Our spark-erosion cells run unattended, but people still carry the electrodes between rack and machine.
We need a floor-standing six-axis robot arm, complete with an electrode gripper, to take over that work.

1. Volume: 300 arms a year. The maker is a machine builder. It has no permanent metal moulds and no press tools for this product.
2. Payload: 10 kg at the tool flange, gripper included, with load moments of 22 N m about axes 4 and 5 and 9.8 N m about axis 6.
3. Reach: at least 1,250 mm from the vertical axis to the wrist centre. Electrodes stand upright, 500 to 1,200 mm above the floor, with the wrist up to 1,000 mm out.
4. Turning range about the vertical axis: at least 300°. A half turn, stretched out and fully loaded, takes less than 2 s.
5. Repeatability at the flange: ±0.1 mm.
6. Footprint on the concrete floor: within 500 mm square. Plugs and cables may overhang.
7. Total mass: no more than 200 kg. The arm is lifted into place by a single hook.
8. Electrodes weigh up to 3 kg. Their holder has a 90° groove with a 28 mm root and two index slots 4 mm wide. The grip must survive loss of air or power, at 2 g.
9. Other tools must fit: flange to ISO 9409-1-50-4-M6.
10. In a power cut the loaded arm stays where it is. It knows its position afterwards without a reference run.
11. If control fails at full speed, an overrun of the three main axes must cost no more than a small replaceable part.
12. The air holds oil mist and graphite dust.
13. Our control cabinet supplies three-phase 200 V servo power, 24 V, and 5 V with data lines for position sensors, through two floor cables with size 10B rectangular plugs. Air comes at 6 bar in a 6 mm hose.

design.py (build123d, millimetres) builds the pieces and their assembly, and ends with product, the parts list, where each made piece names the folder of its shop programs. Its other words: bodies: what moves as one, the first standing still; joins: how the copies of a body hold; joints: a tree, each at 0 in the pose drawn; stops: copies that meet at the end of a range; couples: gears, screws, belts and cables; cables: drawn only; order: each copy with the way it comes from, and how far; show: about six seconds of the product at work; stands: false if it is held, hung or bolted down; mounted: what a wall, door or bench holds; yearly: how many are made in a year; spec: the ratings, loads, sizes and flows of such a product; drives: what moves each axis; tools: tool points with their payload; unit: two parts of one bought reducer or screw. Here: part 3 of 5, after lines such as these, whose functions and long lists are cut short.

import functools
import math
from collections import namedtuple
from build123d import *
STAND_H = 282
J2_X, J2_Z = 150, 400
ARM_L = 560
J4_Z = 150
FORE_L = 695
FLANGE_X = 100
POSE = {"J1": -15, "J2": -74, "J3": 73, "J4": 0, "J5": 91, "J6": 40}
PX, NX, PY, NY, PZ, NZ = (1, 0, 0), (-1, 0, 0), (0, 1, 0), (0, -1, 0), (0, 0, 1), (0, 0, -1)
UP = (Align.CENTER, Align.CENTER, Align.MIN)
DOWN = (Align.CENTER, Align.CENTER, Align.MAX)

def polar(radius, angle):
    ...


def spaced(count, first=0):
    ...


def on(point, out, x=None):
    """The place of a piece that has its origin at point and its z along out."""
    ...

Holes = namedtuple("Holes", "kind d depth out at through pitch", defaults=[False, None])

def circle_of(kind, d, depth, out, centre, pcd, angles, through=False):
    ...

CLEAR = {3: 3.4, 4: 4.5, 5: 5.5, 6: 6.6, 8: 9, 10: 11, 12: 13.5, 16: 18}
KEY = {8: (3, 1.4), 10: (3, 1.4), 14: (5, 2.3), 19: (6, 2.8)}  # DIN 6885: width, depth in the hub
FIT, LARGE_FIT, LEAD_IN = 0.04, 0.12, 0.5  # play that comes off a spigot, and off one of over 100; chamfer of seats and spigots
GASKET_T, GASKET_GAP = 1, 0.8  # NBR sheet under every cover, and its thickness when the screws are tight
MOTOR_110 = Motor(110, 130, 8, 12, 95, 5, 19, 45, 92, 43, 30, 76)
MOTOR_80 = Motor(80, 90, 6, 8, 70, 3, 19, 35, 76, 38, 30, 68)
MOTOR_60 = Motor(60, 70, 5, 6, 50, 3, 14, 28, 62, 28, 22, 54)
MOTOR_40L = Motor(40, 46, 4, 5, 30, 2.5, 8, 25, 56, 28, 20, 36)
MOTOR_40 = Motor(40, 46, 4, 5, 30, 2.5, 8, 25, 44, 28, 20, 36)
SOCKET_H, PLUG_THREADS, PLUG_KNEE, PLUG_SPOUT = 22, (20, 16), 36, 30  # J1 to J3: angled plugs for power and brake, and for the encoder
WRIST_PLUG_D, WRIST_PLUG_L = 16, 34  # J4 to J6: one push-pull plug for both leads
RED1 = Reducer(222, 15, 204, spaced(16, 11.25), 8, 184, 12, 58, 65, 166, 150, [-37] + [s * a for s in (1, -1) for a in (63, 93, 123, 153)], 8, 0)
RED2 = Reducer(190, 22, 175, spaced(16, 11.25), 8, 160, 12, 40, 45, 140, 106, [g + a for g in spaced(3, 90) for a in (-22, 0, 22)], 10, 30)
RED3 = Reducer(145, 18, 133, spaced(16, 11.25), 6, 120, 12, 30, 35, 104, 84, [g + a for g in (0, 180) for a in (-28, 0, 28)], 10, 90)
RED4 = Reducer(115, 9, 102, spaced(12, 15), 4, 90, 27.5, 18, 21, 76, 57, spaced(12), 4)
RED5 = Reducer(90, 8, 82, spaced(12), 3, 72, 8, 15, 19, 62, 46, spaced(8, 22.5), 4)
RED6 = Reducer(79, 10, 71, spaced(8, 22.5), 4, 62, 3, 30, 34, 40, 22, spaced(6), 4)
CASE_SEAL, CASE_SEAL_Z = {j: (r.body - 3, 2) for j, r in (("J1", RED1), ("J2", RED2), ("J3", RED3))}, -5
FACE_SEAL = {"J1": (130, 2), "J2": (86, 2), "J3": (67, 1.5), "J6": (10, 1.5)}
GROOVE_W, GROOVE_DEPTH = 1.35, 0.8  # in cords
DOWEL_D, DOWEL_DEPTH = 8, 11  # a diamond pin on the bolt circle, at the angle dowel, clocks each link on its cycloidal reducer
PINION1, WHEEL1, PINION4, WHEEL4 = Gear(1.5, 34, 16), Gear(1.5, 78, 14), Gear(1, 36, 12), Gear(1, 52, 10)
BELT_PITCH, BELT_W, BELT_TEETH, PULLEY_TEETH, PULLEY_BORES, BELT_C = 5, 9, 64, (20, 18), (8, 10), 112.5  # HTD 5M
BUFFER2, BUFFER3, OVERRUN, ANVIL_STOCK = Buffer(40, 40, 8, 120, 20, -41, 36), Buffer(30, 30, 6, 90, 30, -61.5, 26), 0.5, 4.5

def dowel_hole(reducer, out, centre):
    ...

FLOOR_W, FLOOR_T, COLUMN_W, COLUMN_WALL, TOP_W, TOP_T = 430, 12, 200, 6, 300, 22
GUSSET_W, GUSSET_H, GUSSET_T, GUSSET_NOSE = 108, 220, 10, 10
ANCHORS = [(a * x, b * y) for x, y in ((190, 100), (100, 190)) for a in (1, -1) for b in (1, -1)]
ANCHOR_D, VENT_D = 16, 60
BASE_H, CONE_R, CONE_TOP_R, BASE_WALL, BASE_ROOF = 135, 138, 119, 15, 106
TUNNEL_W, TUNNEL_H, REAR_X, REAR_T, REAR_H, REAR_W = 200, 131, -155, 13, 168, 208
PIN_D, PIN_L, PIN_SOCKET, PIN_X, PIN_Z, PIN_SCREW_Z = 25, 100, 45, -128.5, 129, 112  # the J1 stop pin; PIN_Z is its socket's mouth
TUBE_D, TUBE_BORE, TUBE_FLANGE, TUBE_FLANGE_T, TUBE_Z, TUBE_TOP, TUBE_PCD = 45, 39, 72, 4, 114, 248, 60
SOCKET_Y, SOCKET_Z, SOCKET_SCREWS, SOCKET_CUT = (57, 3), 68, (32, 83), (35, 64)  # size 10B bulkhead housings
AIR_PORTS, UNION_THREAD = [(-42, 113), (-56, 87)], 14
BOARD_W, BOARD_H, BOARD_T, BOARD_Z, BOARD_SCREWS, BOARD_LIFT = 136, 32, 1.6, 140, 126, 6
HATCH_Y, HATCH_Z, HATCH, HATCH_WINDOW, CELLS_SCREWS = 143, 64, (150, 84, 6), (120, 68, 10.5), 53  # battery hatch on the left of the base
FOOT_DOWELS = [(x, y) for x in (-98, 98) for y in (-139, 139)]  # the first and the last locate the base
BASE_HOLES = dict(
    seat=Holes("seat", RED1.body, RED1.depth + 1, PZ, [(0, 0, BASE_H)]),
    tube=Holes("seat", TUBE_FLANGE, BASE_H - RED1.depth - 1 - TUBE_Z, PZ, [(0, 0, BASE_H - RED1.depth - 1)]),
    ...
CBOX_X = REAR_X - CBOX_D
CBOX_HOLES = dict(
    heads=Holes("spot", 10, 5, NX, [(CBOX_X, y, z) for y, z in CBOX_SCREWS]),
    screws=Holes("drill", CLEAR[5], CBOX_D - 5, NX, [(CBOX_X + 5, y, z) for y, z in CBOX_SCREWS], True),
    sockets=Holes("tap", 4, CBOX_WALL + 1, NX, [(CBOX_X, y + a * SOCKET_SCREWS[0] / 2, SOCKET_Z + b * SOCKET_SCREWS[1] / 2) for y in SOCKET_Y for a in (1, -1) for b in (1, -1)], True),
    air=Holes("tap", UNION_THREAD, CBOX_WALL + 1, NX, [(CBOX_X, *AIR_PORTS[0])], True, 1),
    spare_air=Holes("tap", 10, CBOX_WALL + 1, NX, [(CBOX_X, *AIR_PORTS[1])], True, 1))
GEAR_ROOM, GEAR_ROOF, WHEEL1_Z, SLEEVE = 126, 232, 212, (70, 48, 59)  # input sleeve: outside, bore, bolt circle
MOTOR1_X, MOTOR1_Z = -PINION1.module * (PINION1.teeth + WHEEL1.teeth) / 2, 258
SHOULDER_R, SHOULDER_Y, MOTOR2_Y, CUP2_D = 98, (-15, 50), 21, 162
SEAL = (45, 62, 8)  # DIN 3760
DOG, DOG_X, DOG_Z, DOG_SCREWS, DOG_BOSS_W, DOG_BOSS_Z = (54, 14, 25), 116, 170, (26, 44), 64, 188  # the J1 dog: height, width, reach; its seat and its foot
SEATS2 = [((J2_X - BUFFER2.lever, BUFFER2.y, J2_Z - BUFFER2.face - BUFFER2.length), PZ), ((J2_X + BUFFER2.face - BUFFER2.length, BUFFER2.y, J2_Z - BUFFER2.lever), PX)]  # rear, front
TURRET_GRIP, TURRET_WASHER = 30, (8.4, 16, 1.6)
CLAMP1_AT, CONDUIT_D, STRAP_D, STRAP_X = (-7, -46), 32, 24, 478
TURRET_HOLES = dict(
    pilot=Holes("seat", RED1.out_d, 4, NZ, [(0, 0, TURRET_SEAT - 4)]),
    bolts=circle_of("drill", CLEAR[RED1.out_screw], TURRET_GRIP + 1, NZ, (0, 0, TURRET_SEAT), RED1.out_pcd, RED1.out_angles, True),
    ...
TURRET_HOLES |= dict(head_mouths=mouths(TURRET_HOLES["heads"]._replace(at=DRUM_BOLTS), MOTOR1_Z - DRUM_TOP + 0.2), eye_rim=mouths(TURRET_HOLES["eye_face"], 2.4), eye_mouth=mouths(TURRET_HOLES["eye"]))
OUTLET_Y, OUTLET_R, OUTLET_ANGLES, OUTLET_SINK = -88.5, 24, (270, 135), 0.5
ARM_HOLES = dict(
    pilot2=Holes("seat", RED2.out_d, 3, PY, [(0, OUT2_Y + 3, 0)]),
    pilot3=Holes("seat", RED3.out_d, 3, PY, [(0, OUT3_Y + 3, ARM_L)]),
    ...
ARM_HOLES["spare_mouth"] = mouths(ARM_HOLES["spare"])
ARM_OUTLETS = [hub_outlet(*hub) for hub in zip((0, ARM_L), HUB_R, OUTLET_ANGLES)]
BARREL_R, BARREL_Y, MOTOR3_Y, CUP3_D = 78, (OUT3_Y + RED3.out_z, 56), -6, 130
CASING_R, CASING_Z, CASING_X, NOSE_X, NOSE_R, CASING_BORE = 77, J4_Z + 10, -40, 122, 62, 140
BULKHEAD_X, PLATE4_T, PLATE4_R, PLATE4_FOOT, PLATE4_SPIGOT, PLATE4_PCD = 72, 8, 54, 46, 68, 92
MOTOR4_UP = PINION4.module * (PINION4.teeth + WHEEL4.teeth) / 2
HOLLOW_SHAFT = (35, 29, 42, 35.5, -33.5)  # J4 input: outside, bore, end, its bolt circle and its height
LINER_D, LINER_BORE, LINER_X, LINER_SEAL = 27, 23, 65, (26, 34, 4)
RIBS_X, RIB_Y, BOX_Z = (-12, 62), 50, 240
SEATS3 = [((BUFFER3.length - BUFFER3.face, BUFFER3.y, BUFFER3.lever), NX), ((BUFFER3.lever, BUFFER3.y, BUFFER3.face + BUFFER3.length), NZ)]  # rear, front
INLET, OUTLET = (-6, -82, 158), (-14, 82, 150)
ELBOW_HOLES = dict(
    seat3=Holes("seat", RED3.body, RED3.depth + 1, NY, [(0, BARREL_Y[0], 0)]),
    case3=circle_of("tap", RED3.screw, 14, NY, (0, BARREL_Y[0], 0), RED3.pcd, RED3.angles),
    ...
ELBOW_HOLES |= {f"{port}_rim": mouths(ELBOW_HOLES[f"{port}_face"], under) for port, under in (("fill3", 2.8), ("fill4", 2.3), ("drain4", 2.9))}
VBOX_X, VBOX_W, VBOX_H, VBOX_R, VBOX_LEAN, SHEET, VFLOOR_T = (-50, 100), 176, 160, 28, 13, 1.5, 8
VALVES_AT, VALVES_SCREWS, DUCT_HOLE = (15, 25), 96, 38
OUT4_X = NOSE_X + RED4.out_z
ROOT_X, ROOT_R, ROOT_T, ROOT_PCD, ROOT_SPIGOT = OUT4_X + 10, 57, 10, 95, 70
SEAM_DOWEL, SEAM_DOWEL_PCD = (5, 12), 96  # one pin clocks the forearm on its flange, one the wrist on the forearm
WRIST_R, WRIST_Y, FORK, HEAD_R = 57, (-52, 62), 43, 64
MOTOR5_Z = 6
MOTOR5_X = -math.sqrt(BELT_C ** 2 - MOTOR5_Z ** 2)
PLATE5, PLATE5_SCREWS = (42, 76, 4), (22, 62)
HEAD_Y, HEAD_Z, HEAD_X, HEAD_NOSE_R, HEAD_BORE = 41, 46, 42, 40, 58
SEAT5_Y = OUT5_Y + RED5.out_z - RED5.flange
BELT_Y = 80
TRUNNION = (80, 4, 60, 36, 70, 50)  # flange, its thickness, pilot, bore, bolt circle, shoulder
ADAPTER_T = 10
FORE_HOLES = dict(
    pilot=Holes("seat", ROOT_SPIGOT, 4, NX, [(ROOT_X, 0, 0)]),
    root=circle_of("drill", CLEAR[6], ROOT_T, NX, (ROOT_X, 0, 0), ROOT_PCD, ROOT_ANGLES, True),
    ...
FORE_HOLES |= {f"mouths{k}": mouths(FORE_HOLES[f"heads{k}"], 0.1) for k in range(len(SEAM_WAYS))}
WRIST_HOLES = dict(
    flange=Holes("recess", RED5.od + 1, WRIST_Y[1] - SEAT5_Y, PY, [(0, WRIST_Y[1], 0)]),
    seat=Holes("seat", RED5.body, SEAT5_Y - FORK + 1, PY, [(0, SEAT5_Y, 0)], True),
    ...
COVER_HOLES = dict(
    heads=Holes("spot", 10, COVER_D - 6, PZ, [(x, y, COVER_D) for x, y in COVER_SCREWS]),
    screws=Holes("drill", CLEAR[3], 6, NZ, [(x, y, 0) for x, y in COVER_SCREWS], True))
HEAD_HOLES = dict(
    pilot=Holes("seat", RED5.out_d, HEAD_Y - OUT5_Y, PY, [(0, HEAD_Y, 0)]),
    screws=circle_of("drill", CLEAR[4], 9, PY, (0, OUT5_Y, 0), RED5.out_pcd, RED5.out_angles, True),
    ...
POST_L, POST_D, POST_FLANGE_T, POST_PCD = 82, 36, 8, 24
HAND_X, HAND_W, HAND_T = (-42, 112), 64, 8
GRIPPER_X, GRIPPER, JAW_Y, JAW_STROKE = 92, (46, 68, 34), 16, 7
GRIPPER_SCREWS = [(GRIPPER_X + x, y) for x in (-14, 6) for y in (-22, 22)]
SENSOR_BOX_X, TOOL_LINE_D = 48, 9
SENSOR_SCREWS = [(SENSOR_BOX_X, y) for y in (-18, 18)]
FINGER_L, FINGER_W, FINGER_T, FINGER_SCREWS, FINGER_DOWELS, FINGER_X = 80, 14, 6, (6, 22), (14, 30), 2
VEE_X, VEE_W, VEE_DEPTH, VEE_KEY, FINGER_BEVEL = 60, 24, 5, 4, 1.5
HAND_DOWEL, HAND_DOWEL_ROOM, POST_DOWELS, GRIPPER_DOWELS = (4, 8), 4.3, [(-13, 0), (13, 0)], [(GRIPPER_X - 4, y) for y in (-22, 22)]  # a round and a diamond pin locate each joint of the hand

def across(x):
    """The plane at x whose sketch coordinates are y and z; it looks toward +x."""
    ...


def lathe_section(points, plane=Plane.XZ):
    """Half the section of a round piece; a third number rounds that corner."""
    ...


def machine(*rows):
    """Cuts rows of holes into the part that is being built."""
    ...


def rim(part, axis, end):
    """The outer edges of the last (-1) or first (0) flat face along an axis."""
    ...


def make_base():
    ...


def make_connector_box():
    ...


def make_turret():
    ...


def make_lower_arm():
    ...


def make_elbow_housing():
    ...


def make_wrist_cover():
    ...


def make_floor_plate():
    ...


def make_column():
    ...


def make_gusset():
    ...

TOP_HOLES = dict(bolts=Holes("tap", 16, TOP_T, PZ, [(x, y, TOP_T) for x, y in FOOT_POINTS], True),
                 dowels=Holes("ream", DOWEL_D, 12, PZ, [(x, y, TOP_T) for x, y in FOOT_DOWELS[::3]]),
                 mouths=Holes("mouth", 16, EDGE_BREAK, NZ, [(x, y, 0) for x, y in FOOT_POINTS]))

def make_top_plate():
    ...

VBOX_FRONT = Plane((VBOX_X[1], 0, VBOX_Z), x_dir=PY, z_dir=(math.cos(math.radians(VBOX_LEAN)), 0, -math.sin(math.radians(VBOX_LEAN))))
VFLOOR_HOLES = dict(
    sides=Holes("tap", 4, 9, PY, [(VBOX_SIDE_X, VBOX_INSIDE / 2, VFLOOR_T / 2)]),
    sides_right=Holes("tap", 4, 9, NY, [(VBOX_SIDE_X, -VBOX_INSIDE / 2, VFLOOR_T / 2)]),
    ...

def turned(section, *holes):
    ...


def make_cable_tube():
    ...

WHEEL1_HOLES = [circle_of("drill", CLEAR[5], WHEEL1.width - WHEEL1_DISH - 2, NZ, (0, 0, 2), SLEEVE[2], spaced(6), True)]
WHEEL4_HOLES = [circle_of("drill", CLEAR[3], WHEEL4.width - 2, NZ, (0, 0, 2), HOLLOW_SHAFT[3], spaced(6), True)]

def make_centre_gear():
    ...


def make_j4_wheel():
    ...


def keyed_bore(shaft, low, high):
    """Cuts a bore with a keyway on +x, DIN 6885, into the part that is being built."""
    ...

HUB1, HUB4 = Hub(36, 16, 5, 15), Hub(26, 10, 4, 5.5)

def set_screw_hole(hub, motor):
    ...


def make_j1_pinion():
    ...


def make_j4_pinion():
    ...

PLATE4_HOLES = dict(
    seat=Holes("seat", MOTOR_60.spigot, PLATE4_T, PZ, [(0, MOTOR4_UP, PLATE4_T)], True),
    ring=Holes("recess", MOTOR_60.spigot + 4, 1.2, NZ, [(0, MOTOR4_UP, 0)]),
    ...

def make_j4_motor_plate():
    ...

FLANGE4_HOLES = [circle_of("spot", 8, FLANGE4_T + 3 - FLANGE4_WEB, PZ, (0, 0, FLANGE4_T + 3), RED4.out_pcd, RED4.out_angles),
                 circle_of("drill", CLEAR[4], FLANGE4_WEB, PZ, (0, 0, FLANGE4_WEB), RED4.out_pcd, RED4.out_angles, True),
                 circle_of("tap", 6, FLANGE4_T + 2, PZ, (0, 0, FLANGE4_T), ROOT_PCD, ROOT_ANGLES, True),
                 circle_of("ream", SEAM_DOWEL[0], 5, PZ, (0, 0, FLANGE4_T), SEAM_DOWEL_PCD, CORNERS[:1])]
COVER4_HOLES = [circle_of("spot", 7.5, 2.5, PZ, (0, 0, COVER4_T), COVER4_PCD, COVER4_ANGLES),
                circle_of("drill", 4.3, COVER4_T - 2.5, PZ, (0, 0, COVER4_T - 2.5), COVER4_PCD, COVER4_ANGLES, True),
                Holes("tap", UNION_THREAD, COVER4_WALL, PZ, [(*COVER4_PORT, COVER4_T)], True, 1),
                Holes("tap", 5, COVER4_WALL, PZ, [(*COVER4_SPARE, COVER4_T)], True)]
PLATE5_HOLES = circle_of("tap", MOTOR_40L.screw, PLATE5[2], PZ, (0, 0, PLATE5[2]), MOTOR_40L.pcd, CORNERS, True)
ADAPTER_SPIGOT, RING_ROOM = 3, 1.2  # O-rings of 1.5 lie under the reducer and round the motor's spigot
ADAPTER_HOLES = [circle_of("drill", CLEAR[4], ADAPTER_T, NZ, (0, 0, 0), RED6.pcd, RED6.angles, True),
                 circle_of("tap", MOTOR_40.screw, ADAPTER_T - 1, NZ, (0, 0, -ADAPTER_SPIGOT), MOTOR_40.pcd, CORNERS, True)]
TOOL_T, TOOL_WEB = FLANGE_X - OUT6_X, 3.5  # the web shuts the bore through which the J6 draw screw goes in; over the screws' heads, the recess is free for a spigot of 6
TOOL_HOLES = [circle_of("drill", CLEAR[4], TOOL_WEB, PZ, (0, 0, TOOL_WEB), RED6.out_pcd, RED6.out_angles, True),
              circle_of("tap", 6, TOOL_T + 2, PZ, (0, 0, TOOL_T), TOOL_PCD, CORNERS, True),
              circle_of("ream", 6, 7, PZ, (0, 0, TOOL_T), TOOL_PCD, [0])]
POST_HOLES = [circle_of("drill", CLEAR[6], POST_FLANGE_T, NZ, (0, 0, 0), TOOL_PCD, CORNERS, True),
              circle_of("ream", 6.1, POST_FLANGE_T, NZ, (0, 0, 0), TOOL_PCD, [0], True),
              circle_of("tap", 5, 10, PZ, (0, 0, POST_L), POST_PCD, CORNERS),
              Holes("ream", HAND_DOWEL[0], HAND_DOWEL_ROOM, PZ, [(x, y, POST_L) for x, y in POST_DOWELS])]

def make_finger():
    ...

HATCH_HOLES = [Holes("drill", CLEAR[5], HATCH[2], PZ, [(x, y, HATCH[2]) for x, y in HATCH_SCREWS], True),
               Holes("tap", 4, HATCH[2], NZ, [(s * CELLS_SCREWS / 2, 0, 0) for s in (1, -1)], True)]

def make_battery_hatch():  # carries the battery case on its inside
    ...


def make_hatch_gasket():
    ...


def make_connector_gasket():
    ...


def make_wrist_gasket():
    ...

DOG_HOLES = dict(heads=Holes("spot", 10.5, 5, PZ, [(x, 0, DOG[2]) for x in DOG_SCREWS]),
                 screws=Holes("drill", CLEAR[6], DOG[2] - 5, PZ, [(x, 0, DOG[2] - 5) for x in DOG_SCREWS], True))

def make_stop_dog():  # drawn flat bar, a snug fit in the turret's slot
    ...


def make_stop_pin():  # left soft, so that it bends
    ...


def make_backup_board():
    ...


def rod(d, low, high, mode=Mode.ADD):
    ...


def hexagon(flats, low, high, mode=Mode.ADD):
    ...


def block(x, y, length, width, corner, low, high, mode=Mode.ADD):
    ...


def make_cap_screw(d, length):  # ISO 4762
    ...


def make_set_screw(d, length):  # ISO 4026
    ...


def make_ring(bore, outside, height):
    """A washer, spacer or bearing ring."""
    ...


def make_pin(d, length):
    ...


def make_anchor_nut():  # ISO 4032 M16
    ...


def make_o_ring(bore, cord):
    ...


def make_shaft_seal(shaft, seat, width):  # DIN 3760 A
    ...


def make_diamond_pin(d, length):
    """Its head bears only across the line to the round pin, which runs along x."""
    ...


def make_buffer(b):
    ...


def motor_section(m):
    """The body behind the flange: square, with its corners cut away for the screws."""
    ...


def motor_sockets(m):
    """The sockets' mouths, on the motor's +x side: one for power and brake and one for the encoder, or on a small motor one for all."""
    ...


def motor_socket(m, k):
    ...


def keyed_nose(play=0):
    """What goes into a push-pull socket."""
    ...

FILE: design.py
def make_motor_brake(m):
    with BuildPart() as brake:
        extrude(Plane.XY.offset(-m.stack) * motor_section(m), amount=-m.brake)
        chamfer(rim(brake, Axis.Z, 0) + rim(brake, Axis.Z, -1), m.frame / 80)
        if m.frame > 60:
            motor_socket(m, 0)
        rod(m.shaft + 0.06, -m.stack - m.brake, -m.stack, Mode.SUBTRACT)
    return brake.part


def make_motor_encoder(m):
    rear = -m.stack - m.brake
    with BuildPart() as encoder:
        rod(m.cap_d, rear - m.cap, rear)
        fillet(rim(encoder, Axis.Z, 0), 1.5)
        if m.frame > 60:
            motor_socket(m, 1)
        rod(m.shaft + 1, rear - 9, rear, Mode.SUBTRACT)
    return encoder.part


def shaft_key(shaft, low, high):
    """Adds a fitted key, DIN 6885, on the +x side of the shaft that is being built."""
    width, depth = KEY[shaft]
    with Locations((0, 0, low)):
        Box(shaft / 2 + depth - 0.2, width, high - low, align=(Align.MIN, Align.CENTER, Align.MIN))


DRAW_SCREW, INPUT_STEM = {MOTOR_110: 6, MOTOR_80: 6, MOTOR_40: 3}, {MOTOR_110: 29, MOTOR_80: 26, MOTOR_40: 2}


def shaft_thread(m):
    """The thread in the shaft's end, for the screw that draws the reducer's input on."""
    return Holes("tap", DRAW_SCREW[m], 2 * DRAW_SCREW[m] + 4, PZ, [(0, 0, m.shaft_l)], True)


def make_motor_rotor(m):
    with BuildPart() as rotor:
        rod(m.shaft - FIT / 2, -m.stack - m.brake - 8, m.shaft_l)
        chamfer(rim(rotor, Axis.Z, -1), LEAD_IN)
        rod(0.55 * m.frame, 3.2 - m.stack, -m.flange - 0.2)  # magnets
        shaft_key(m.shaft, 0.35 * m.shaft_l, m.shaft_l - 1)
        if m in DRAW_SCREW:
            machine(shaft_thread(m))
    return rotor.part


def make_motor_plug(thread):  # angled, with its lead along x. Plug and coupling nut as one
    r = thread / 2
    with BuildPart() as plug:
        revolve(lathe_section([(0, -9), (r, -9), (r, 0), (r + 5, 0), (r + 5, 16, 1), (r + 3, 16), (r + 3, PLUG_KNEE + r + 4, 6), (0, PLUG_KNEE + r + 4)]), Axis.Z)
        with Locations(on((0, 0, PLUG_KNEE), PX)):
            add(turned([(0, 0), (r - 1, 0), (r - 1, 16), (r + 2, 16), (r + 2, PLUG_SPOUT, 3), (0, PLUG_SPOUT)]))
    return plug.part


def make_wrist_plug():
    with BuildPart() as plug:
        rod(WRIST_PLUG_D, 0, WRIST_PLUG_L)
        rod(WRIST_PLUG_D + 2, WRIST_PLUG_L - 14, WRIST_PLUG_L - 2)  # the sleeve that frees the latch
        add(keyed_nose())
    return plug.part


def make_reducer_case(r, *steps, seal=None):
    """steps: the bores below the output, as (diameter, top), from the bottom up."""
    body = (r.body - (LARGE_FIT if r.body > 100 else FIT)) / 2
    with BuildPart() as case:
        revolve(lathe_section([(0, -r.depth), (body - 0.8, -r.depth), (body, 0.8 - r.depth), (body, 0), (r.od / 2, 0), (r.od / 2, r.flange), (body, r.flange), (body, r.top - 0.8), (body - 0.8, r.top), (0, r.top)]), Axis.Z)
        low = -r.depth
        for d, high in (*steps, (r.out_d + 0.1, r.top)):
            rod(d, low, high, Mode.SUBTRACT)
            low = high
        if seal:
            add(Pos(0, 0, CASE_SEAL_Z - GROOVE_W * seal[1] / 2) * make_ring(seal[0], r.od, GROOVE_W * seal[1]), mode=Mode.SUBTRACT)
        machine(circle_of("drill", CLEAR[r.screw], r.flange, PZ, (0, 0, r.flange), r.pcd, r.angles))
    return case.part


def output_threads(r):
    return circle_of("tap", r.out_screw, 2 * r.out_screw, PZ, (0, 0, r.out_z), r.out_pcd, r.out_angles, True)


def make_reducer_output(r, floor, bore=0, crank_gear=0, seal=None):
    """The carrier or output ring. A cycloidal unit shows its three crank gears in a recess of the output face."""
    with BuildPart() as output:
        rod(r.out_d - (LARGE_FIT if r.out_d > 100 else FIT), floor + 0.1, r.out_z)
        chamfer(rim(output, Axis.Z, -1), LEAD_IN)
        if bore:
            Hole(bore / 2)
        if crank_gear:
            rod(2 * crank_gear + 20, r.out_z - 19, r.out_z, Mode.SUBTRACT)
            with PolarLocations(9.2 + crank_gear / 2, 3, 30):
                rod(crank_gear, r.out_z - 17, r.out_z - 8)
                rod(crank_gear / 3, r.out_z - 20, r.out_z - 5)
            with PolarLocations(OUTLET_R, 3, 90):  # the grease's way through the carrier
                Hole(5)
        if r.dowel is not None:
            machine(dowel_hole(r, PZ, (0, 0, r.out_z)))
        if seal:
            add(Pos(0, 0, r.out_z - GROOVE_DEPTH * seal[1]) * make_ring(seal[0], seal[0] + 2 * GROOVE_W * seal[1], seal[1]), mode=Mode.SUBTRACT)
        machine(output_threads(r))
    return output.part


def make_input_gear(m):
    with BuildPart() as gear:
        rod(31, 11, m.shaft_l + 4)
        rod(18, m.shaft_l, m.shaft_l + INPUT_STEM[m])
        keyed_bore(m.shaft, 11, m.shaft_l)
        Hole(CLEAR[DRAW_SCREW[m]] / 2)
    return gear.part


SLEEVE_TOP = WHEEL1_Z + 2 - BASE_H
SLEEVE_THREADS = circle_of("tap", 5, 12, PZ, (0, 0, SLEEVE_TOP), SLEEVE[2], spaced(6), True)
HOLLOW_THREADS = circle_of("tap", 3, 4.8, NZ, (0, 0, HOLLOW_SHAFT[4]), HOLLOW_SHAFT[3], spaced(6), True)


def make_j1_input_sleeve():
    with BuildPart() as sleeve:
        rod(SLEEVE[0] - FIT, 0, SLEEVE_TOP)
        Hole(SLEEVE[1] / 2)
        machine(SLEEVE_THREADS)
    return sleeve.part


def make_j4_input_shaft():
    with BuildPart() as shaft:
        rod(HOLLOW_SHAFT[0], HOLLOW_SHAFT[4], RED4.out_z + 1)
        rod(HOLLOW_SHAFT[2] - FIT, HOLLOW_SHAFT[4], -RED4.depth - 0.4)
        rod(62, -20, -8)  # wave generator
        Hole(HOLLOW_SHAFT[1] / 2)
        machine(HOLLOW_THREADS)
    return shaft.part


def make_j5_input_shaft():
    with BuildPart() as shaft:
        rod(PULLEY_BORES[1] - FIT / 2, -29, 0)
        rod(49, -3, 6.8)  # wave generator
        shaft_key(PULLEY_BORES[1], -28, -11)
    return shaft.part


def make_j6_wave_generator():
    with BuildPart() as generator:
        rod(16, 8, 16)
        rod(41, 16, MOTOR_40.shaft_l + INPUT_STEM[MOTOR_40])
        keyed_bore(MOTOR_40.shaft, 8, MOTOR_40.shaft_l)
        Hole(CLEAR[DRAW_SCREW[MOTOR_40]] / 2)
    return generator.part


def pulley_radius(teeth):
    return teeth * BELT_PITCH / (2 * math.pi) - 0.57  # over the teeth; HTD 5M


def make_pulley(teeth, bore):
    radius, half = pulley_radius(teeth), BELT_W / 2 + 0.8
    with BuildPart() as pulley:
        with BuildSketch(Plane.XY.offset(-half)):
            Circle(radius)
            with PolarLocations(radius - 0.6, teeth):
                Circle(1.6, mode=Mode.SUBTRACT)
        extrude(amount=2 * half)
        for low in (-half - 1, half):
            rod(2 * radius + 5, low, low + 1)
        rod(bore + 10, -half - 7, -half)
        keyed_bore(bore, -half - 7, half + 1)
        machine(pulley_thread(bore))
    return pulley.part


def pulley_thread(bore):
    return Holes("tap", 3, 6, NX, [(-bore / 2 - 5, 0, -BELT_W / 2 - 4.8)], True)


def make_belt():
    """The motor's pulley turns about the origin, the reducer's at x = BELT_C. The teeth in mesh are left out"""
    driver, driven = (pulley_radius(n) for n in PULLEY_TEETH)
    slant = math.degrees(math.asin((driven - driver) / BELT_C))
    with BuildPart() as belt:
        with BuildSketch(Plane.XY.offset(-BELT_W / 2)):
            for back, mode in ((1.7, Mode.ADD), (0, Mode.SUBTRACT)):
                (x1, y1), (x2, y2) = polar(driver + back, 90 + slant), polar(driven + back, 90 + slant)
                with BuildLine():
                    Line((x1, y1), (BELT_C + x2, y2))
                    ThreePointArc((BELT_C + x2, y2), (BELT_C + driven + back, 0), (BELT_C + x2, -y2))
                    Line((BELT_C + x2, -y2), (x1, -y1))
                    ThreePointArc((x1, -y1), (-driver - back, 0), (x1, y1))
                make_face(mode=mode)
            with Locations(*[Rot(0, 0, s * slant) * Pos(BELT_PITCH * k + 1, s * (driver - 0.5)) for s in (1, -1) for k in range(2, 21)]):
                Circle(1.5)
        extrude(amount=BELT_W)
    return belt.part


def make_grease_plug():  # DIN 908 M10 x 1
    with BuildPart() as plug:
        rod(10, -8, 0)
        rod(14, 0, 3)
        hexagon(5, -2, 3, Mode.SUBTRACT)
    return plug.part


def make_exhaust_filter():  # M10 x 1, with a cap of sintered bronze
    with BuildPart() as breather:
        rod(10, -7, 0)
        hexagon(14, 0, 5)
        rod(11, 5, 16)
        rod(6, -7, 13, Mode.SUBTRACT)
    return breather.part


def make_taper_plug():  # DIN 906 M10 x 1, drawn straight
    with BuildPart() as plug:
        rod(10, -8, 0)
        hexagon(5, -4, 0, Mode.SUBTRACT)
    return plug.part


UNION_ENDS, UNION_GRIP = (-20, 22), 15


def make_bulkhead_union():
    """A push-in end for 6 mm hose, with its release collar, on each side of the wall."""
    inner, outer = UNION_ENDS
    with BuildPart() as union:
        rod(UNION_THREAD, -8, 0)
        hexagon(17, 0, 6)
        rod(12, inner + 3, outer - 3)
        rod(9, inner, outer)
        for end, sense in ((inner, 1), (outer, -1)):
            rod(11, *sorted((end, end + sense)))
            rod(6.1, *sorted((end, end + sense * UNION_GRIP)), Mode.SUBTRACT)
        Hole(2.25)
    return union.part


Fitting = namedtuple("Fitting", "thread pitch reach flats length bore")
AIR_FITTING, GLAND, CONDUIT_FITTING = Fitting(10, 1, 6, 14, 24, 6.2), Fitting(25, 1.5, 10, 30, 30, 17), Fitting(32, 1.5, 12, 41, 34, 26)


def make_fitting(f):
    """A push-in fitting, cable gland or conduit fitting: thread, hexagon and a round cap."""
    with BuildPart() as fitting:
        rod(f.thread, -f.reach, 0)
        rod(f.flats - 1, 0, f.length)
        chamfer(rim(fitting, Axis.Z, -1), f.flats / 12)
        hexagon(f.flats, 0, f.length / 4)
        Hole(f.bore / 2)
    return fitting.part


CLAMP_FOOT, CLAMP_LIFT = 3, 9.5  # under the screw's head; under what it holds


def make_clamp(d):
    centre = CLAMP_LIFT + d / 2
    with BuildPart() as clamp:
        rod(18, 0, centre)
        with Locations(on((0, 0, centre), PX)):
            Cylinder(d / 2 + 4, 18)
            Box(d + 16, 8, 18)  # hinge and catch
            Cylinder(d / 2 + 0.3, 20, mode=Mode.SUBTRACT)
        rod(11, CLAMP_FOOT, 2 * centre, Mode.SUBTRACT)
        Hole(CLEAR[6] / 2)
    return clamp.part


def make_cable_tie(bundle):
    """Drawn tight round a bundle, with its tail cut off."""
    with BuildPart() as tie:
        rod(bundle + 2.6, -2.4, 2.4)
        block(0, bundle / 2 + 2.8, 8, 5, 1, -4, 4)
        Hole(bundle / 2)
    return tie.part


RUBBER_GROMMET_HOLE = 14  # hole in the panel
RUBBER_GROMMET_T = 1.5  # panel thickness
RUBBER_GROMMET_BORE = 9.2  # a bore of 8, drawn as the tool lines' sleeves stretch it
RUBBER_GROMMET_OD = 18  # flange diameter
RUBBER_GROMMET_F = 2  # flange thickness, each side
RUBBER_GROMMET_H = 5.5  # height over all
RUBBER_GROMMET_SKIN = 0  # skin that closes the bore at the outer face, 0 if open


def make_grommet():
    with BuildPart() as grommet:
        with Locations((0, 0, RUBBER_GROMMET_F / 2), (0, 0, -RUBBER_GROMMET_T - RUBBER_GROMMET_F / 2)):
            Cylinder(RUBBER_GROMMET_OD / 2, RUBBER_GROMMET_F)
        fillet(grommet.edges(), 0.4 * RUBBER_GROMMET_F)
        with Locations((0, 0, -RUBBER_GROMMET_T / 2)):
            Cylinder(RUBBER_GROMMET_HOLE / 2, RUBBER_GROMMET_T)  # the groove that the panel sits in
        with Locations((0, 0, RUBBER_GROMMET_F - RUBBER_GROMMET_SKIN)):
            Cylinder(RUBBER_GROMMET_BORE / 2, RUBBER_GROMMET_H - RUBBER_GROMMET_SKIN, align=(Align.CENTER, Align.CENTER, Align.MAX), mode=Mode.SUBTRACT)
        rims = grommet.edges().filter_by(GeomType.CIRCLE).filter_by(lambda e: abs(e.radius - RUBBER_GROMMET_BORE / 2) < 0.01).sort_by(Axis.Z)
        fillet(rims[:1] if RUBBER_GROMMET_SKIN else rims, 0.2 * RUBBER_GROMMET_F)
    return grommet.part


HOUSING_H, HOOD_H, INSERT_H = 22, 86, 12


CODING_PINS = [(-13, 28), (13, 28)]  # power, signal: neither hood goes on the other's housing


def make_connector_housing(coding):  # size 10B, with its insert, two locking levers and a coding pin
    with BuildPart() as housing:
        block(0, 0, 43, 93, 4, 0, 4)
        block(0, 0, 40, 72, 5, 4, HOUSING_H)
        block(0, 0, SOCKET_CUT[0] - 2, SOCKET_CUT[1] - 2, 4.5, -INSERT_H, 0)
        for way in (1, -1):
            block(0, way * 39, 22, 8, 2, 8, HOUSING_H)
            block(0, way * 42, 22, 10, 2, HOUSING_H - 4, HOUSING_H + 10)
        with GridLocations(*SOCKET_SCREWS, 2, 2):
            Hole(CLEAR[4] / 2)
        with Locations(coding):
            rod(4, HOUSING_H, HOUSING_H + 12)
    return housing.part


def make_connector_hood(coding):
    with BuildPart() as hood:
        for z, height in ((HOUSING_H, 73), (HOUSING_H + 18, 73), (HOOD_H - 26, 50)):
            with BuildSketch(Plane.XY.offset(z)):
                RectangleRounded(43, height, 6)
        loft(ruled=True)
        with Locations(coding):
            rod(4.2, HOUSING_H, HOUSING_H + 13, Mode.SUBTRACT)
    return hood.part


def make_hood_gland():
    with BuildPart() as gland:
        rod(35, HOOD_H - 26, HOOD_H)
        fillet(rim(gland, Axis.Z, -1), 4)
        hexagon(36, HOOD_H - 26, HOOD_H - 18)
    return gland.part


CELL, CELL_PITCH, CELL_FLOOR, CELL_TOP = (26, 50), 26.2, 3, 29  # IEC R14


def make_battery_case():
    with BuildPart() as case:
        block(0, 0, CELL[1] + 6, 4 * CELL_PITCH + 4, 2, 0, CELL_TOP)
        block(0, 0, CELL[1] + 7.2, 30, 0.3, 17, 19)  # catches for the cap
        with Locations((0, 0, CELL_FLOOR)):
            Box(CELL[1], 4 * CELL_PITCH, 30, align=UP, mode=Mode.SUBTRACT)
        with GridLocations(0, CELLS_SCREWS, 1, 2):
            Hole(CLEAR[4] / 2)
    return case.part


def make_battery_cap():
    with BuildPart() as cap:
        block(0, 0, CELL[1] + 10, 24, 0.5, 14, CELL_TOP)
        block(0, 0, CELL[1] + 6.2, 30, 0.3, 14, 17, Mode.SUBTRACT)
        block(0, 0, CELL[1] + 7.4, 30, 0.3, 17, CELL_TOP, Mode.SUBTRACT)
        block(0, 0, CELL[1] + 10, 24, 0.5, CELL_TOP, CELL_TOP + 1.5)
        block(0, 0, CELL[1] + 6, 4 * CELL_PITCH + 4, 2, CELL_TOP, CELL_TOP + 1.5)
    return cap.part


def make_cell():
    with BuildPart() as cell:
        rod(CELL[0], 0, CELL[1] - 1.5)
        rod(7, 0, CELL[1])
    return cell.part


def make_valve_manifold():
    with BuildPart() as manifold:
        block(0, 0, VALVES_SCREWS + 12, 34, 3, 0, 5)
        block(0, 0, VALVES_SCREWS - 12, 34, 2, 5, 28)
        for x in (-26, 0):  # the gripper's valve and the purge valve, each under its solenoids
            block(x, 0, 19, 34, 2, 28, 62)
            block(x, 0, 16, 22, 2, 62, 88)
        block(28, 0, 24, 34, 2, 28, 62)  # the purge regulator and its knob
        with Locations((28, 0, 0)):
            rod(20, 62, 84)
        with GridLocations(VALVES_SCREWS, 0, 2, 1):
            Hole(CLEAR[4] / 2)
    return manifold.part


GRIPPER_FRONT, JAW_Z, JAW_T = GRIPPER_X + GRIPPER[0] / 2, POST_L - GRIPPER[2] / 2, 10
GRIPPER_PORTS = [((GRIPPER_X - 10, out[1] * (GRIPPER[1] / 2 + 10), JAW_Z), out) for out in (NY, PY)]
GRIPPER_THREADS = Holes("tap", 5, 9, PZ, [(x, y, POST_L) for x, y in GRIPPER_SCREWS], True)
SENSOR_THREADS = Holes("tap", 5, 9, PZ, [(x, y, POST_L) for x, y in SENSOR_SCREWS], True)
JAW_THREADS = Holes("tap", 5, JAW_T, PZ, [(FINGER_X + x, 0, JAW_T / 2) for x in FINGER_SCREWS], True)
GRIPPER_PINS = Holes("ream", HAND_DOWEL[0], HAND_DOWEL_ROOM, PZ, [(x, y, POST_L) for x, y in GRIPPER_DOWELS])
JAW_PINS = Holes("ream", HAND_DOWEL[0], HAND_DOWEL_ROOM, PZ, [(FINGER_X + x, 0, JAW_T / 2) for x in FINGER_DOWELS])
GRIP_AT = (GRIPPER_FRONT + FINGER_X + VEE_X, 0, JAW_Z + (JAW_T + FINGER_T) / 2)


def make_gripper_body():
    with BuildPart() as body:
        block(GRIPPER_X, 0, *GRIPPER[:2], 3, POST_L - GRIPPER[2], POST_L)
        with Locations(*[(GRIPPER_FRONT - 8, s * (JAW_Y + JAW_STROKE / 2), JAW_Z) for s in (1, -1)]):  # T-slots
            Box(6.1, FINGER_W + JAW_STROKE, JAW_T + 8.1, mode=Mode.SUBTRACT)
            Box(10, FINGER_W + JAW_STROKE, JAW_T + 0.1, align=(Align.MIN, Align.CENTER, Align.CENTER), mode=Mode.SUBTRACT)
        with Locations(*[on(at, out) for at, out in GRIPPER_PORTS]):  # push-in ports for 4 mm hose
            Cylinder(4.5, 10, align=DOWN)
        machine(GRIPPER_THREADS, GRIPPER_PINS)
    return body.part


def make_gripper_jaw():
    with BuildPart() as jaw:
        with Locations((-8, 0, 0)):
            Box(6, FINGER_W, JAW_T + 8)
            Box(FINGER_X + FINGER_DOWELS[1] + 13, FINGER_W, JAW_T, align=(Align.MIN, Align.CENTER, Align.CENTER))
        machine(JAW_THREADS, JAW_PINS)
    return jaw.part

def make_sensor_box():
    with BuildPart() as box:
        block(SENSOR_BOX_X, 0, 28, 56, 4, POST_L - 22, POST_L)
        with Locations((SENSOR_BOX_X, -12, 0)):
            rod(20, POST_L - 56, POST_L - 22)
        machine(SENSOR_THREADS)
    return box.part


BASE = Pos(0, 0, STAND_H) * Rot(0, 0, 90)
TURRET = BASE * Rot(0, 0, POSE["J1"])
ARM = TURRET * Pos(J2_X, 0, J2_Z) * Rot(0, POSE["J2"], 0)
ELBOW = ARM * Pos(0, 0, ARM_L) * Rot(0, POSE["J3"], 0)
FORE = ELBOW * Pos(0, 0, J4_Z) * Rot(POSE["J4"], 0, 0)
WRIST = FORE * Pos(FORE_L, 0, 0)
HEAD = WRIST * Rot(0, POSE["J5"], 0)
TOOL = HEAD * on((FLANGE_X, 0, 0), PX, PZ) * Rot(0, 0, POSE["J6"])

STAND = Location()
RED_AT = {"J1": BASE * Pos(0, 0, BASE_H), "J2": TURRET * on((J2_X, SHOULDER_Y[0], J2_Z), NY), "J3": ELBOW * on((0, BARREL_Y[0], 0), NY),
          "J4": ELBOW * on((NOSE_X, 0, J4_Z), PX), "J5": WRIST * on((0, SEAT5_Y + RED5.flange, 0), NY), "J6": HEAD * on((HEAD_X + ADAPTER_T, 0, 0), PX)}
OUT_AT = {"J1": TURRET * Pos(0, 0, BASE_H), "J2": ARM * on((0, SHOULDER_Y[0], 0), NY), "J3": ARM * on((0, BARREL_Y[0], ARM_L), NY),
          "J4": FORE * on((NOSE_X, 0, 0), PX), "J5": HEAD * on((0, SEAT5_Y + RED5.flange, 0), NY), "J6": TOOL * Pos(0, 0, -TOOL_T - RED6.out_z)}
MOTOR_AT = {"J1": TURRET * on((MOTOR1_X, 0, MOTOR1_Z), NZ, PY), "J2": TURRET * on((J2_X, MOTOR2_Y, J2_Z), NY, NX), "J3": ELBOW * on((0, MOTOR3_Y, 0), NY, NX),
            "J4": ELBOW * on((BULKHEAD_X - PLATE4_T, 0, J4_Z + MOTOR4_UP), PX, NZ), "J5": WRIST * on((MOTOR5_X, WRIST_Y[1], MOTOR5_Z), PY, NX), "J6": HEAD * on((HEAD_X - ADAPTER_SPIGOT, 0, 0), PX, NY)}
MOTORS = {"J1": MOTOR_110, "J2": MOTOR_110, "J3": MOTOR_80, "J4": MOTOR_60, "J5": MOTOR_40L, "J6": MOTOR_40}
REDUCERS = {"J1": RED1, "J2": RED2, "J3": RED3, "J4": RED4, "J5": RED5, "J6": RED6}
PLATE4_AT = ELBOW * on((BULKHEAD_X - PLATE4_T, 0, J4_Z), PX)
ROTOR4_AT = MOTOR_AT["J4"] * Rot(0, 0, 180 / PINION4.teeth)
PINION1_AT, PINION4_AT = MOTOR_AT["J1"] * Pos(0, 0, HUB1.start), ROTOR4_AT * Pos(0, 0, HUB4.start)
WHEEL1_AT, WHEEL4_AT = TURRET * Pos(0, 0, WHEEL1_Z), RED_AT["J4"] * on((0, 0, HOLLOW_SHAFT[4] + 2), NZ)
PULLEY_AT = [WRIST * on((MOTOR5_X, BELT_Y, MOTOR5_Z), PY, NX), WRIST * on((0, BELT_Y, 0), PY)]
FLANGE4_AT, COVER4_AT = FORE * on((OUT4_X, 0, 0), PX), ELBOW * on((CASING_X - GASKET_GAP, 0, CASING_Z), NX, NY)
COVERS_AT = [WRIST * on((0, y, 0), way) * Pos(0, 0, GASKET_GAP) for y, way in zip(WRIST_Y, (NY, PY))]
CBOX_AT, UNDER_COVER = BASE * Pos(-GASKET_GAP, 0, 0), Pos(0, 0, -(GASKET_T + GASKET_GAP) / 2)
SOCKETS_AT = [CBOX_AT * on((CBOX_X, y, SOCKET_Z), NX) for y in SOCKET_Y]
BOARD_AT, HATCH_AT = BASE * on((REAR_X - BOARD_LIFT, 0, BOARD_Z), NX, NY), BASE * on((0, HATCH_Y + GASKET_GAP, HATCH_Z), PY)
CELLS_AT, DOG_AT = BASE * on((0, HATCH_Y + GASKET_GAP, HATCH_Z), NY, PZ), TURRET * on((DOG_X, 0, DOG_Z), PX, PZ)
FLOOR_CABLE_D, FLOOR = 24, 15 - STAND_H
TIES_AT = [BASE * on(at, heading, (heading[1], -heading[0], 0)) for at, heading in (((-355, 167, -102), (1, 4, -6)), ((-345, 306, FLOOR + 4), (0, 6, -1)), ((-364, 432, FLOOR), (-1, 3, 0)))]
FRONT_AT, VALVES = ELBOW * VBOX_FRONT.location * Pos(0, 0, -SHEET), ELBOW * Pos(*VALVES_AT, BOX_Z + VFLOOR_T)
JAWS_AT = [TOOL * Pos(GRIPPER_FRONT, s * JAW_Y, JAW_Z) for s in (1, -1)]
CONDUIT_CLAMPS = [TURRET * on(TURRET_HOLES["clamp"].at[0], PZ, NY), ARM * on(ARM_HOLES["clamps"].at[0], NY, PZ), ARM * on(ARM_HOLES["clamps"].at[1], NY, PZ) * Rot(0, 0, -20)]
STRAP_AT = FORE * on(FORE_HOLES["strap"].at[0], PZ)


def over(frame, row, lift=0):
    """A place over each hole of a row, lifted by what is clamped there."""
    return [frame * on(p, row.out) * Pos(0, 0, lift) for p in row.at]


def face_seal_at(j):
    return OUT_AT[j] * Pos(0, 0, REDUCERS[j].out_z - GROOVE_DEPTH * FACE_SEAL[j][1] / 2)


def set_screw_at(frame, row, shaft, length):
    return frame * on((-shaft / 2 + FIT / 4 - length, 0, row.at[0][2]), NX)


YELLOW, BLACK, STEEL, BLACKENED = "#f4bb0c paint", "black paint", "bright steel", "blackened steel"
Screws = namedtuple("Screws", "body d length places finish", defaults=[BLACKENED])  # class 12.9; all but the earth screw go in with thread lock, which seals them too
# The foot bolts are tightened to 160 N m. The turret screws get 35 N m on hardened washers, 180 MPa on the casting, and sealant under washer and head.
# Any other screw whose head bears on aluminium gets the torque of class 8.8.


def draw_screw(j, length):
    m = MOTORS[j]
    return Screws(f"{j} rotor", DRAW_SCREW[m], length, over(MOTOR_AT[j], shaft_thread(m), INPUT_STEM[m]))


SCREWS = {
    "Foot bolt": Screws("base", 16, 40, over(BASE, BASE_HOLES["bolt_faces"], -2)),
    "Cable tube screw": Screws("base", 4, 12, over(BASE, BASE_HOLES["tube_screws"], TUBE_FLANGE_T)),
    "J1 case screw": Screws("base", 8, 30, over(BASE, BASE_HOLES["case"], RED1.flange), YELLOW),
    "Connector box screw": Screws("base", 5, 60, over(CBOX_AT, CBOX_HOLES["screws"]), YELLOW),
    "Connector screw": Screws("base", 4, 10, over(CBOX_AT, CBOX_HOLES["sockets"], 4)),
    "Board screw": Screws("base", 3, 14, over(BASE, BASE_HOLES["board"], BOARD_LIFT + BOARD_T)),
    "Battery case screw": Screws("base", 4, 8, over(HATCH_AT, HATCH_HOLES[1], CELL_FLOOR)),
    "Hatch screw": Screws("base", 5, 16, over(BASE, BASE_HOLES["hatch"], GASKET_GAP + HATCH[2])),
    "Earth screw": Screws("base", 4, 8, over(BASE, BASE_HOLES["earth"], 1)),
    "Centre gear screw": Screws("J1 input", 5, 16, over(OUT_AT["J1"], SLEEVE_THREADS, WHEEL1_HOLES[0].depth)),
    "Turret screw": Screws("turret", 8, 45, over(OUT_AT["J1"], output_threads(RED1), TURRET_GRIP + TURRET_WASHER[2]), YELLOW),
    "Dog screw": Screws("turret", 6, 30, over(DOG_AT, DOG_HOLES["screws"])),
    "J1 motor screw": Screws("turret", 8, 25, over(TURRET, TURRET_HOLES["motor1"], MOTOR_110.flange)),
    "J2 motor screw": Screws("turret", 8, 25, over(TURRET, TURRET_HOLES["motor2"], MOTOR_110.flange)),
    "J2 case screw": Screws("turret", 8, 40, over(TURRET, TURRET_HOLES["case"], RED2.flange), YELLOW),
    "J2 draw screw": draw_screw("J2", 40),
    "J2 arm screw": Screws("lower arm", 10, 60, over(ARM, ARM_HOLES["bolts2"]), YELLOW),
    "J3 arm screw": Screws("lower arm", 10, 45, over(ARM, ARM_HOLES["bolts3"]), YELLOW),
    "Turret clamp screw": Screws("turret", 6, 10, over(TURRET, TURRET_HOLES["clamp"], CLAMP_FOOT)),
    "Arm clamp screw": Screws("lower arm", 6, 12, over(ARM, ARM_HOLES["clamps"], CLAMP_FOOT)),
    "J3 case screw": Screws("elbow", 6, 30, over(ELBOW, ELBOW_HOLES["case3"], RED3.flange), YELLOW),
    "J3 motor screw": Screws("elbow", 6, 20, over(ELBOW, ELBOW_HOLES["motor"], MOTOR_80.flange)),
    "J3 draw screw": draw_screw("J3", 40),
    "J4 case screw": Screws("elbow", 4, 20, over(ELBOW, ELBOW_HOLES["case4"], RED4.flange)),
    "J4 wheel screw": Screws("J4 input", 3, 12, over(RED_AT["J4"], HOLLOW_THREADS, WHEEL4_HOLES[0].depth)),
    "J4 motor screw": Screws("elbow", 5, 12, over(PLATE4_AT, PLATE4_HOLES["motor"], MOTOR_60.flange)),
    "J4 plate screw": Screws("elbow", 5, 16, over(ELBOW, ELBOW_HOLES["plate"], PLATE4_T)),
    "Elbow cover screw": Screws("elbow", 4, 20, over(COVER4_AT, COVER4_HOLES[1]), YELLOW),
    "Blanking screw": Screws("elbow", 5, 6, over(COVER4_AT, COVER4_HOLES[3]), YELLOW),
    "Box floor screw": Screws("elbow", 6, 20, over(ELBOW, ELBOW_HOLES["box"], VFLOOR_T)),
    "Valve screw": Screws("elbow", 4, 12, over(ELBOW * Pos(0, 0, BOX_Z), VFLOOR_HOLES["valves"], 5)),
    "Hood screw": Screws("elbow", 4, 8, [p for row in ("sides", "sides_right", "rear") for p in over(ELBOW * Pos(0, 0, BOX_Z), VFLOOR_HOLES[row], SHEET)]),
    "J4 flange screw": Screws("forearm", 4, 14, over(FLANGE4_AT, FLANGE4_HOLES[1])),
    "Forearm screw": Screws("forearm", 6, 20, over(FLANGE4_AT, FLANGE4_HOLES[2], ROOT_T), YELLOW),
    "Wrist screw": Screws("forearm", 5, 16, [p for k in range(4) for p in over(FORE, FORE_HOLES[f"seam{k}"])], "zinc steel"),
    "Strap screw": Screws("forearm", 6, 12, over(FORE, FORE_HOLES["strap"], CLAMP_FOOT)),
    "J5 case screw": Screws("forearm", 3, 14, over(WRIST, WRIST_HOLES["case"], RED5.flange)),
    "J5 motor screw": Screws("forearm", 4, 10, [MOTOR_AT["J5"] * on((x, y, -MOTOR_40L.flange), NZ) for x, y, _ in PLATE5_HOLES.at]),
    "J5 plate screw": Screws("forearm", 4, 12, over(WRIST, WRIST_HOLES["plate"], PLATE5[2])),
    "Trunnion screw": Screws("forearm", 4, 12, over(WRIST, WRIST_HOLES["trunnion"], TRUNNION[1])),
    "Wrist cover screw": Screws("forearm", 3, 14, [p for row in ("left", "right") for p in over(WRIST, WRIST_HOLES[row], GASKET_GAP + COVER_HOLES["screws"].depth)], YELLOW),
    "Head screw": Screws("head", 4, 16, over(OUT_AT["J5"], output_threads(RED5), HEAD_HOLES["screws"].depth)),
    "J6 motor screw": Screws("head", 4, 12, over(HEAD * on((HEAD_X, 0, 0), PX), ADAPTER_HOLES[1], MOTOR_40.flange)),
    "J6 draw screw": draw_screw("J6", 10),
    "J6 case screw": Screws("head", 4, 30, over(HEAD, HEAD_HOLES["case"], ADAPTER_T + RED6.flange)),
    "Tool flange screw": Screws("flange", 4, 10, over(TOOL * Pos(0, 0, -TOOL_T), TOOL_HOLES[0])),
    "Post screw": Screws("flange", 6, 20, over(TOOL * Pos(0, 0, -TOOL_T), TOOL_HOLES[1], POST_FLANGE_T)),
    "Gripper plate screw": Screws("flange", 5, 16, over(TOOL, POST_HOLES[2], HAND_T)),
    "Gripper screw": Screws("flange", 5, 16, over(TOOL, GRIPPER_THREADS, HAND_T) + over(TOOL, SENSOR_THREADS, HAND_T)),
    "Right finger screw": Screws("right jaw", 5, 16, over(JAWS_AT[0], JAW_THREADS, FINGER_T)),
    "Left finger screw": Screws("left jaw", 5, 16, over(JAWS_AT[1], JAW_THREADS, FINGER_T)),
}


def screws(name):
    return [place * make_cap_screw(SCREWS[name].d, SCREWS[name].length) for place in SCREWS[name].places]


UNIONS_AT = over(CBOX_AT, CBOX_HOLES["air"]) + over(COVER4_AT, COVER4_HOLES[2])
PURGE_AT, BLANKS_AT = over(WRIST, WRIST_HOLES["ports"])[0], over(CBOX_AT, CBOX_HOLES["spare_air"]) + over(WRIST, WRIST_HOLES["ports"])[1:]
GREASE_AT = ([over(TURRET, TURRET_HOLES[port])[0] for port in ("fill1", "fill2")] + [over(ELBOW, ELBOW_HOLES[port])[0] for port in ("fill3", "fill4", "drain4")]
             + over(BASE, BASE_HOLES["drain1"]))
OUTLETS_AT = [over(ARM, thread, -1.5)[0] for thread, _ in ARM_OUTLETS]
GLANDS_AT = over(ELBOW, ELBOW_HOLES["outlet"]) + over(ELBOW, ELBOW_HOLES["duct_gland"])
FILTER_AT = over(ELBOW * Pos(0, 0, BOX_Z), VFLOOR_HOLES["filter"])[0]
BUFFERS_AT = {"J2": [TURRET * on(*seat) for seat in SEATS2], "J3": [ELBOW * on(*seat) for seat in SEATS3]}
POWER_PLUGS_AT, ENCODER_PLUGS_AT = ({j: MOTOR_AT[j] * on(motor_sockets(MOTORS[j])[k], PX, spout) for j, spout in (("J1", PY), ("J2", PY), ("J3", NY))} for k in (0, 1))
WRIST_PLUGS_AT = {j: MOTOR_AT[j] * on(motor_sockets(MOTORS[j])[0], PX) for j in ("J4", "J5", "J6")}


def dowels(frame, row, left=0):
    """A place for a pin in each hole of a row, this far from its floor."""
    return over(frame, row, left - row.depth)


TOP_AT = BASE * Pos(0, 0, -TOP_T)
BASE_DOWELS_AT = [place * Rot(0, 0, math.degrees(math.atan2(*FOOT_DOWELS[0][::-1]))) for place in dowels(TOP_AT, TOP_HOLES["dowels"])]
LINK_DOWELS_AT = [dowels(frame, row, 1)[0] * Rot(0, 0, -r.dowel) for frame, row, r in ((TURRET, TURRET_HOLES["dowel"], RED1), (ARM, ARM_HOLES["dowel2"], RED2), (ARM, ARM_HOLES["dowel3"], RED3))]
SEAM_DOWELS_AT = dowels(FLANGE4_AT, FLANGE4_HOLES[3]) + dowels(WRIST, WRIST_HOLES["dowel"])
# The hand's pins are pressed into plate and fingers, and slip into post, gripper and jaws.
HAND_DOWELS_AT = [place * Rot(180, 0, turn) for frame, row, turn in ((TOOL, POST_HOLES[3], 0), (TOOL, GRIPPER_PINS, 90), *[(jaw, JAW_PINS, 0) for jaw in JAWS_AT])
                  for place in dowels(frame, row, HAND_DOWEL_ROOM + HAND_DOWEL[1] / 2)]

if __name__ == "__main__":
    gusset, cover, cover_gasket, finger, jaw, cell, grommet = make_gusset(), make_wrist_cover(), make_wrist_gasket(), make_finger(), make_gripper_jaw(), make_cell(), make_grommet()
    stud, nut, large_washer, washer, spacer = make_pin(ANCHOR_D, 55), make_anchor_nut(), make_ring(17, 44, 3), make_ring(17, 30, 3), make_ring(3.2, 6, BOARD_LIFT)
    power_plug, encoder_plug, wrist_plug = make_motor_plug(PLUG_THREADS[0]), make_motor_plug(PLUG_THREADS[1]), make_wrist_plug()
    clamp, gland, union = make_clamp(CONDUIT_D), make_fitting(GLAND), make_bulkhead_union()
    port_plug, taper_plug, o_ring, hard_washer = make_grease_plug(), make_taper_plug(), make_o_ring(MOTOR_110.spigot, 2), make_ring(*TURRET_WASHER)
    buffer2, buffer3 = make_buffer(BUFFER2), make_buffer(BUFFER3)
    link_dowel, seam_dowel, hand_dowel, hand_diamond = make_diamond_pin(DOWEL_D, 20), make_pin(*SEAM_DOWEL), make_pin(*HAND_DOWEL), make_diamond_pin(*HAND_DOWEL)
    assembly = Compound(children=[
        STAND * make_floor_plate(),  # Floor plate-1
        Pos(0, 0, FLOOR_T) * make_column(),  # Column-1
        *[Rot(0, 0, a) * on((COLUMN_W / 2, GUSSET_T / 2, FLOOR_T), NY) * gusset for a in spaced(4)],  # Gusset
        TOP_AT * make_top_plate(),  # Top plate-1
        BASE_DOWELS_AT[0] * make_pin(DOWEL_D, 24),  # Base dowel-1
        BASE_DOWELS_AT[1] * make_diamond_pin(DOWEL_D, 24),  # Diamond pin-1
        *[Pos(x, y, 0) * stud for x, y in ANCHORS],  # Anchor stud
        *[Pos(x, y, FLOOR_T) * large_washer for x, y in ANCHORS],  # Anchor washer
        *[Pos(x, y, FLOOR_T + 3) * nut for x, y in ANCHORS],  # Anchor nut
        BASE * make_base(),  # Base-1
        *[place * washer for place in over(BASE, BASE_HOLES["bolt_faces"], -5)],  # Foot washer
        CBOX_AT * make_connector_box(),  # Connector box-1
        BASE * across(REAR_X).location * UNDER_COVER * make_connector_gasket(),  # Connector gasket-1
        SOCKETS_AT[0] * make_connector_housing(CODING_PINS[0]),  # Power housing-1
        SOCKETS_AT[0] * make_connector_hood(CODING_PINS[0]),  # Power hood-1
        SOCKETS_AT[0] * make_hood_gland(),  # Power gland-1
        SOCKETS_AT[1] * make_connector_housing(CODING_PINS[1]),  # Signal housing-1
        SOCKETS_AT[1] * make_connector_hood(CODING_PINS[1]),  # Signal hood-1
        SOCKETS_AT[1] * make_hood_gland(),  # Signal gland-1
        BOARD_AT * make_backup_board(),  # Backup board-1
        *[place * spacer for place in over(BASE, BASE_HOLES["board"])],  # Board spacer
        HATCH_AT * make_battery_hatch(),  # Battery hatch-1
        HATCH_AT * UNDER_COVER * make_hatch_gasket(),  # Hatch gasket-1
        CELLS_AT * make_battery_case(),  # Battery case-1
        CELLS_AT * make_battery_cap(),  # Battery cap-1
        *[CELLS_AT * on((-s * CELL[1] / 2, (k - 1.5) * CELL_PITCH, CELL_FLOOR + CELL[0] / 2), (s, 0, 0)) * cell for k, s in enumerate((1, -1, 1, -1))],  # Cell
        over(BASE, BASE_HOLES["earth"])[0] * make_ring(4.3, 10, 1),  # Earth terminal-1
        BASE * Pos(0, 0, TUBE_Z) * make_cable_tube(),  # Cable tube-1
        dowels(BASE, BASE_HOLES["pin"])[0] * make_stop_pin(),  # Stop pin-1
        BASE * on((PIN_X - (PIN_D - FIT) / 2 - 12, 0, PIN_SCREW_Z), NX) * make_set_screw(6, 12),  # Pin set screw-1
        BASE * Pos(0, 0, TUBE_Z - 0.8) * make_o_ring(TUBE_D, 2),  # Tube O-ring-1
        RED_AT["J1"] * Pos(0, 0, CASE_SEAL_Z) * make_o_ring(*CASE_SEAL["J1"]),  # J1 case O-ring-1
        face_seal_at("J1") * make_o_ring(*FACE_SEAL["J1"]),  # J1 output O-ring-1
        RED_AT["J2"] * Pos(0, 0, CASE_SEAL_Z) * make_o_ring(*CASE_SEAL["J2"]),  # J2 case O-ring-1
        face_seal_at("J2") * make_o_ring(*FACE_SEAL["J2"]),  # J2 output O-ring-1
        RED_AT["J3"] * Pos(0, 0, CASE_SEAL_Z) * make_o_ring(*CASE_SEAL["J3"]),  # J3 case O-ring-1
        face_seal_at("J3") * make_o_ring(*FACE_SEAL["J3"]),  # J3 output O-ring-1
        RED_AT["J1"] * make_reducer_case(RED1, (150, -8), seal=CASE_SEAL["J1"]),  # J1 reducer case-1
        OUT_AT["J1"] * make_reducer_output(RED1, -8, SLEEVE[0] + 0.1, seal=FACE_SEAL["J1"]),  # J1 reducer output-1
        OUT_AT["J1"] * make_j1_input_sleeve(),  # J1 reducer input-1
        WHEEL1_AT * make_centre_gear(),  # Centre gear-1
        PINION1_AT * make_j1_pinion(),  # J1 pinion-1
        set_screw_at(PINION1_AT, set_screw_hole(HUB1, MOTOR_110), MOTOR_110.shaft, 8) * make_set_screw(HUB1.screw, 8),  # J1 set screw-1
        TURRET * make_turret(),  # Turret-1
        *[place * hard_washer for place in over(OUT_AT["J1"], output_threads(RED1), TURRET_GRIP)],  # Turret washer
        *[place * link_dowel for place in LINK_DOWELS_AT],  # Link dowel
        DOG_AT * make_stop_dog(),  # Stop dog-1
        TURRET * Pos(0, 0, GEAR_ROOF + 1) * make_shaft_seal(*SEAL),  # J1 shaft seal-1
        *[MOTOR_AT[j] * Pos(0, 0, 0.8) * o_ring for j in ("J1", "J2")],  # Motor O-ring
        RED_AT["J2"] * make_reducer_case(RED2, (124, -8), seal=CASE_SEAL["J2"]),  # J2 reducer case-1
        OUT_AT["J2"] * make_reducer_output(RED2, -8, 32, 32, FACE_SEAL["J2"]),  # J2 reducer output-1
        MOTOR_AT["J2"] * make_input_gear(MOTOR_110),  # J2 reducer input-1
        *[place * buffer2 for place in BUFFERS_AT["J2"]],  # J2 buffer
        *[place * buffer3 for place in BUFFERS_AT["J3"]],  # J3 buffer
        *[place * port_plug for place in GREASE_AT],  # Grease plug
        ARM * make_lower_arm(),  # Lower arm-1
        *[place * taper_plug for place in OUTLETS_AT],  # Outlet plug
        *[place * clamp for place in CONDUIT_CLAMPS],  # Conduit clamp
        ELBOW * make_elbow_housing(),  # Elbow housing-1
        RED_AT["J3"] * make_reducer_case(RED3, (92, -8), seal=CASE_SEAL["J3"]),  # J3 reducer case-1
        OUT_AT["J3"] * make_reducer_output(RED3, -8, 32, 22, FACE_SEAL["J3"]),  # J3 reducer output-1
        MOTOR_AT["J3"] * make_input_gear(MOTOR_80),  # J3 reducer input-1
        MOTOR_AT["J3"] * Pos(0, 0, 0.6) * make_o_ring(MOTOR_80.spigot, 1.5),  # J3 O-ring-1
        ELBOW * on(INLET, NY) * make_fitting(CONDUIT_FITTING),  # Conduit fitting-1
        *[place * gland for place in GLANDS_AT],  # Cable gland
        RED_AT["J4"] * make_reducer_case(RED4, (HOLLOW_SHAFT[0] + 0.1, -20.2), (62.6, 2)),  # J4 reducer case-1
        OUT_AT["J4"] * make_reducer_output(RED4, 2, HOLLOW_SHAFT[0] + 0.9),  # J4 reducer output-1
        RED_AT["J4"] * make_j4_input_shaft(),  # J4 reducer input-1
        WHEEL4_AT * make_j4_wheel(),  # J4 wheel-1
        PINION4_AT * make_j4_pinion(),  # J4 pinion-1
        set_screw_at(PINION4_AT, set_screw_hole(HUB4, MOTOR_60), MOTOR_60.shaft, 6) * make_set_screw(HUB4.screw, 6),  # J4 set screw-1
        PLATE4_AT * make_j4_motor_plate(),  # J4 motor plate-1
        PLATE4_AT * on((0, 0, PLATE4_T), NZ) * make_shaft_seal(*LINER_SEAL),  # J4 shaft seal-1
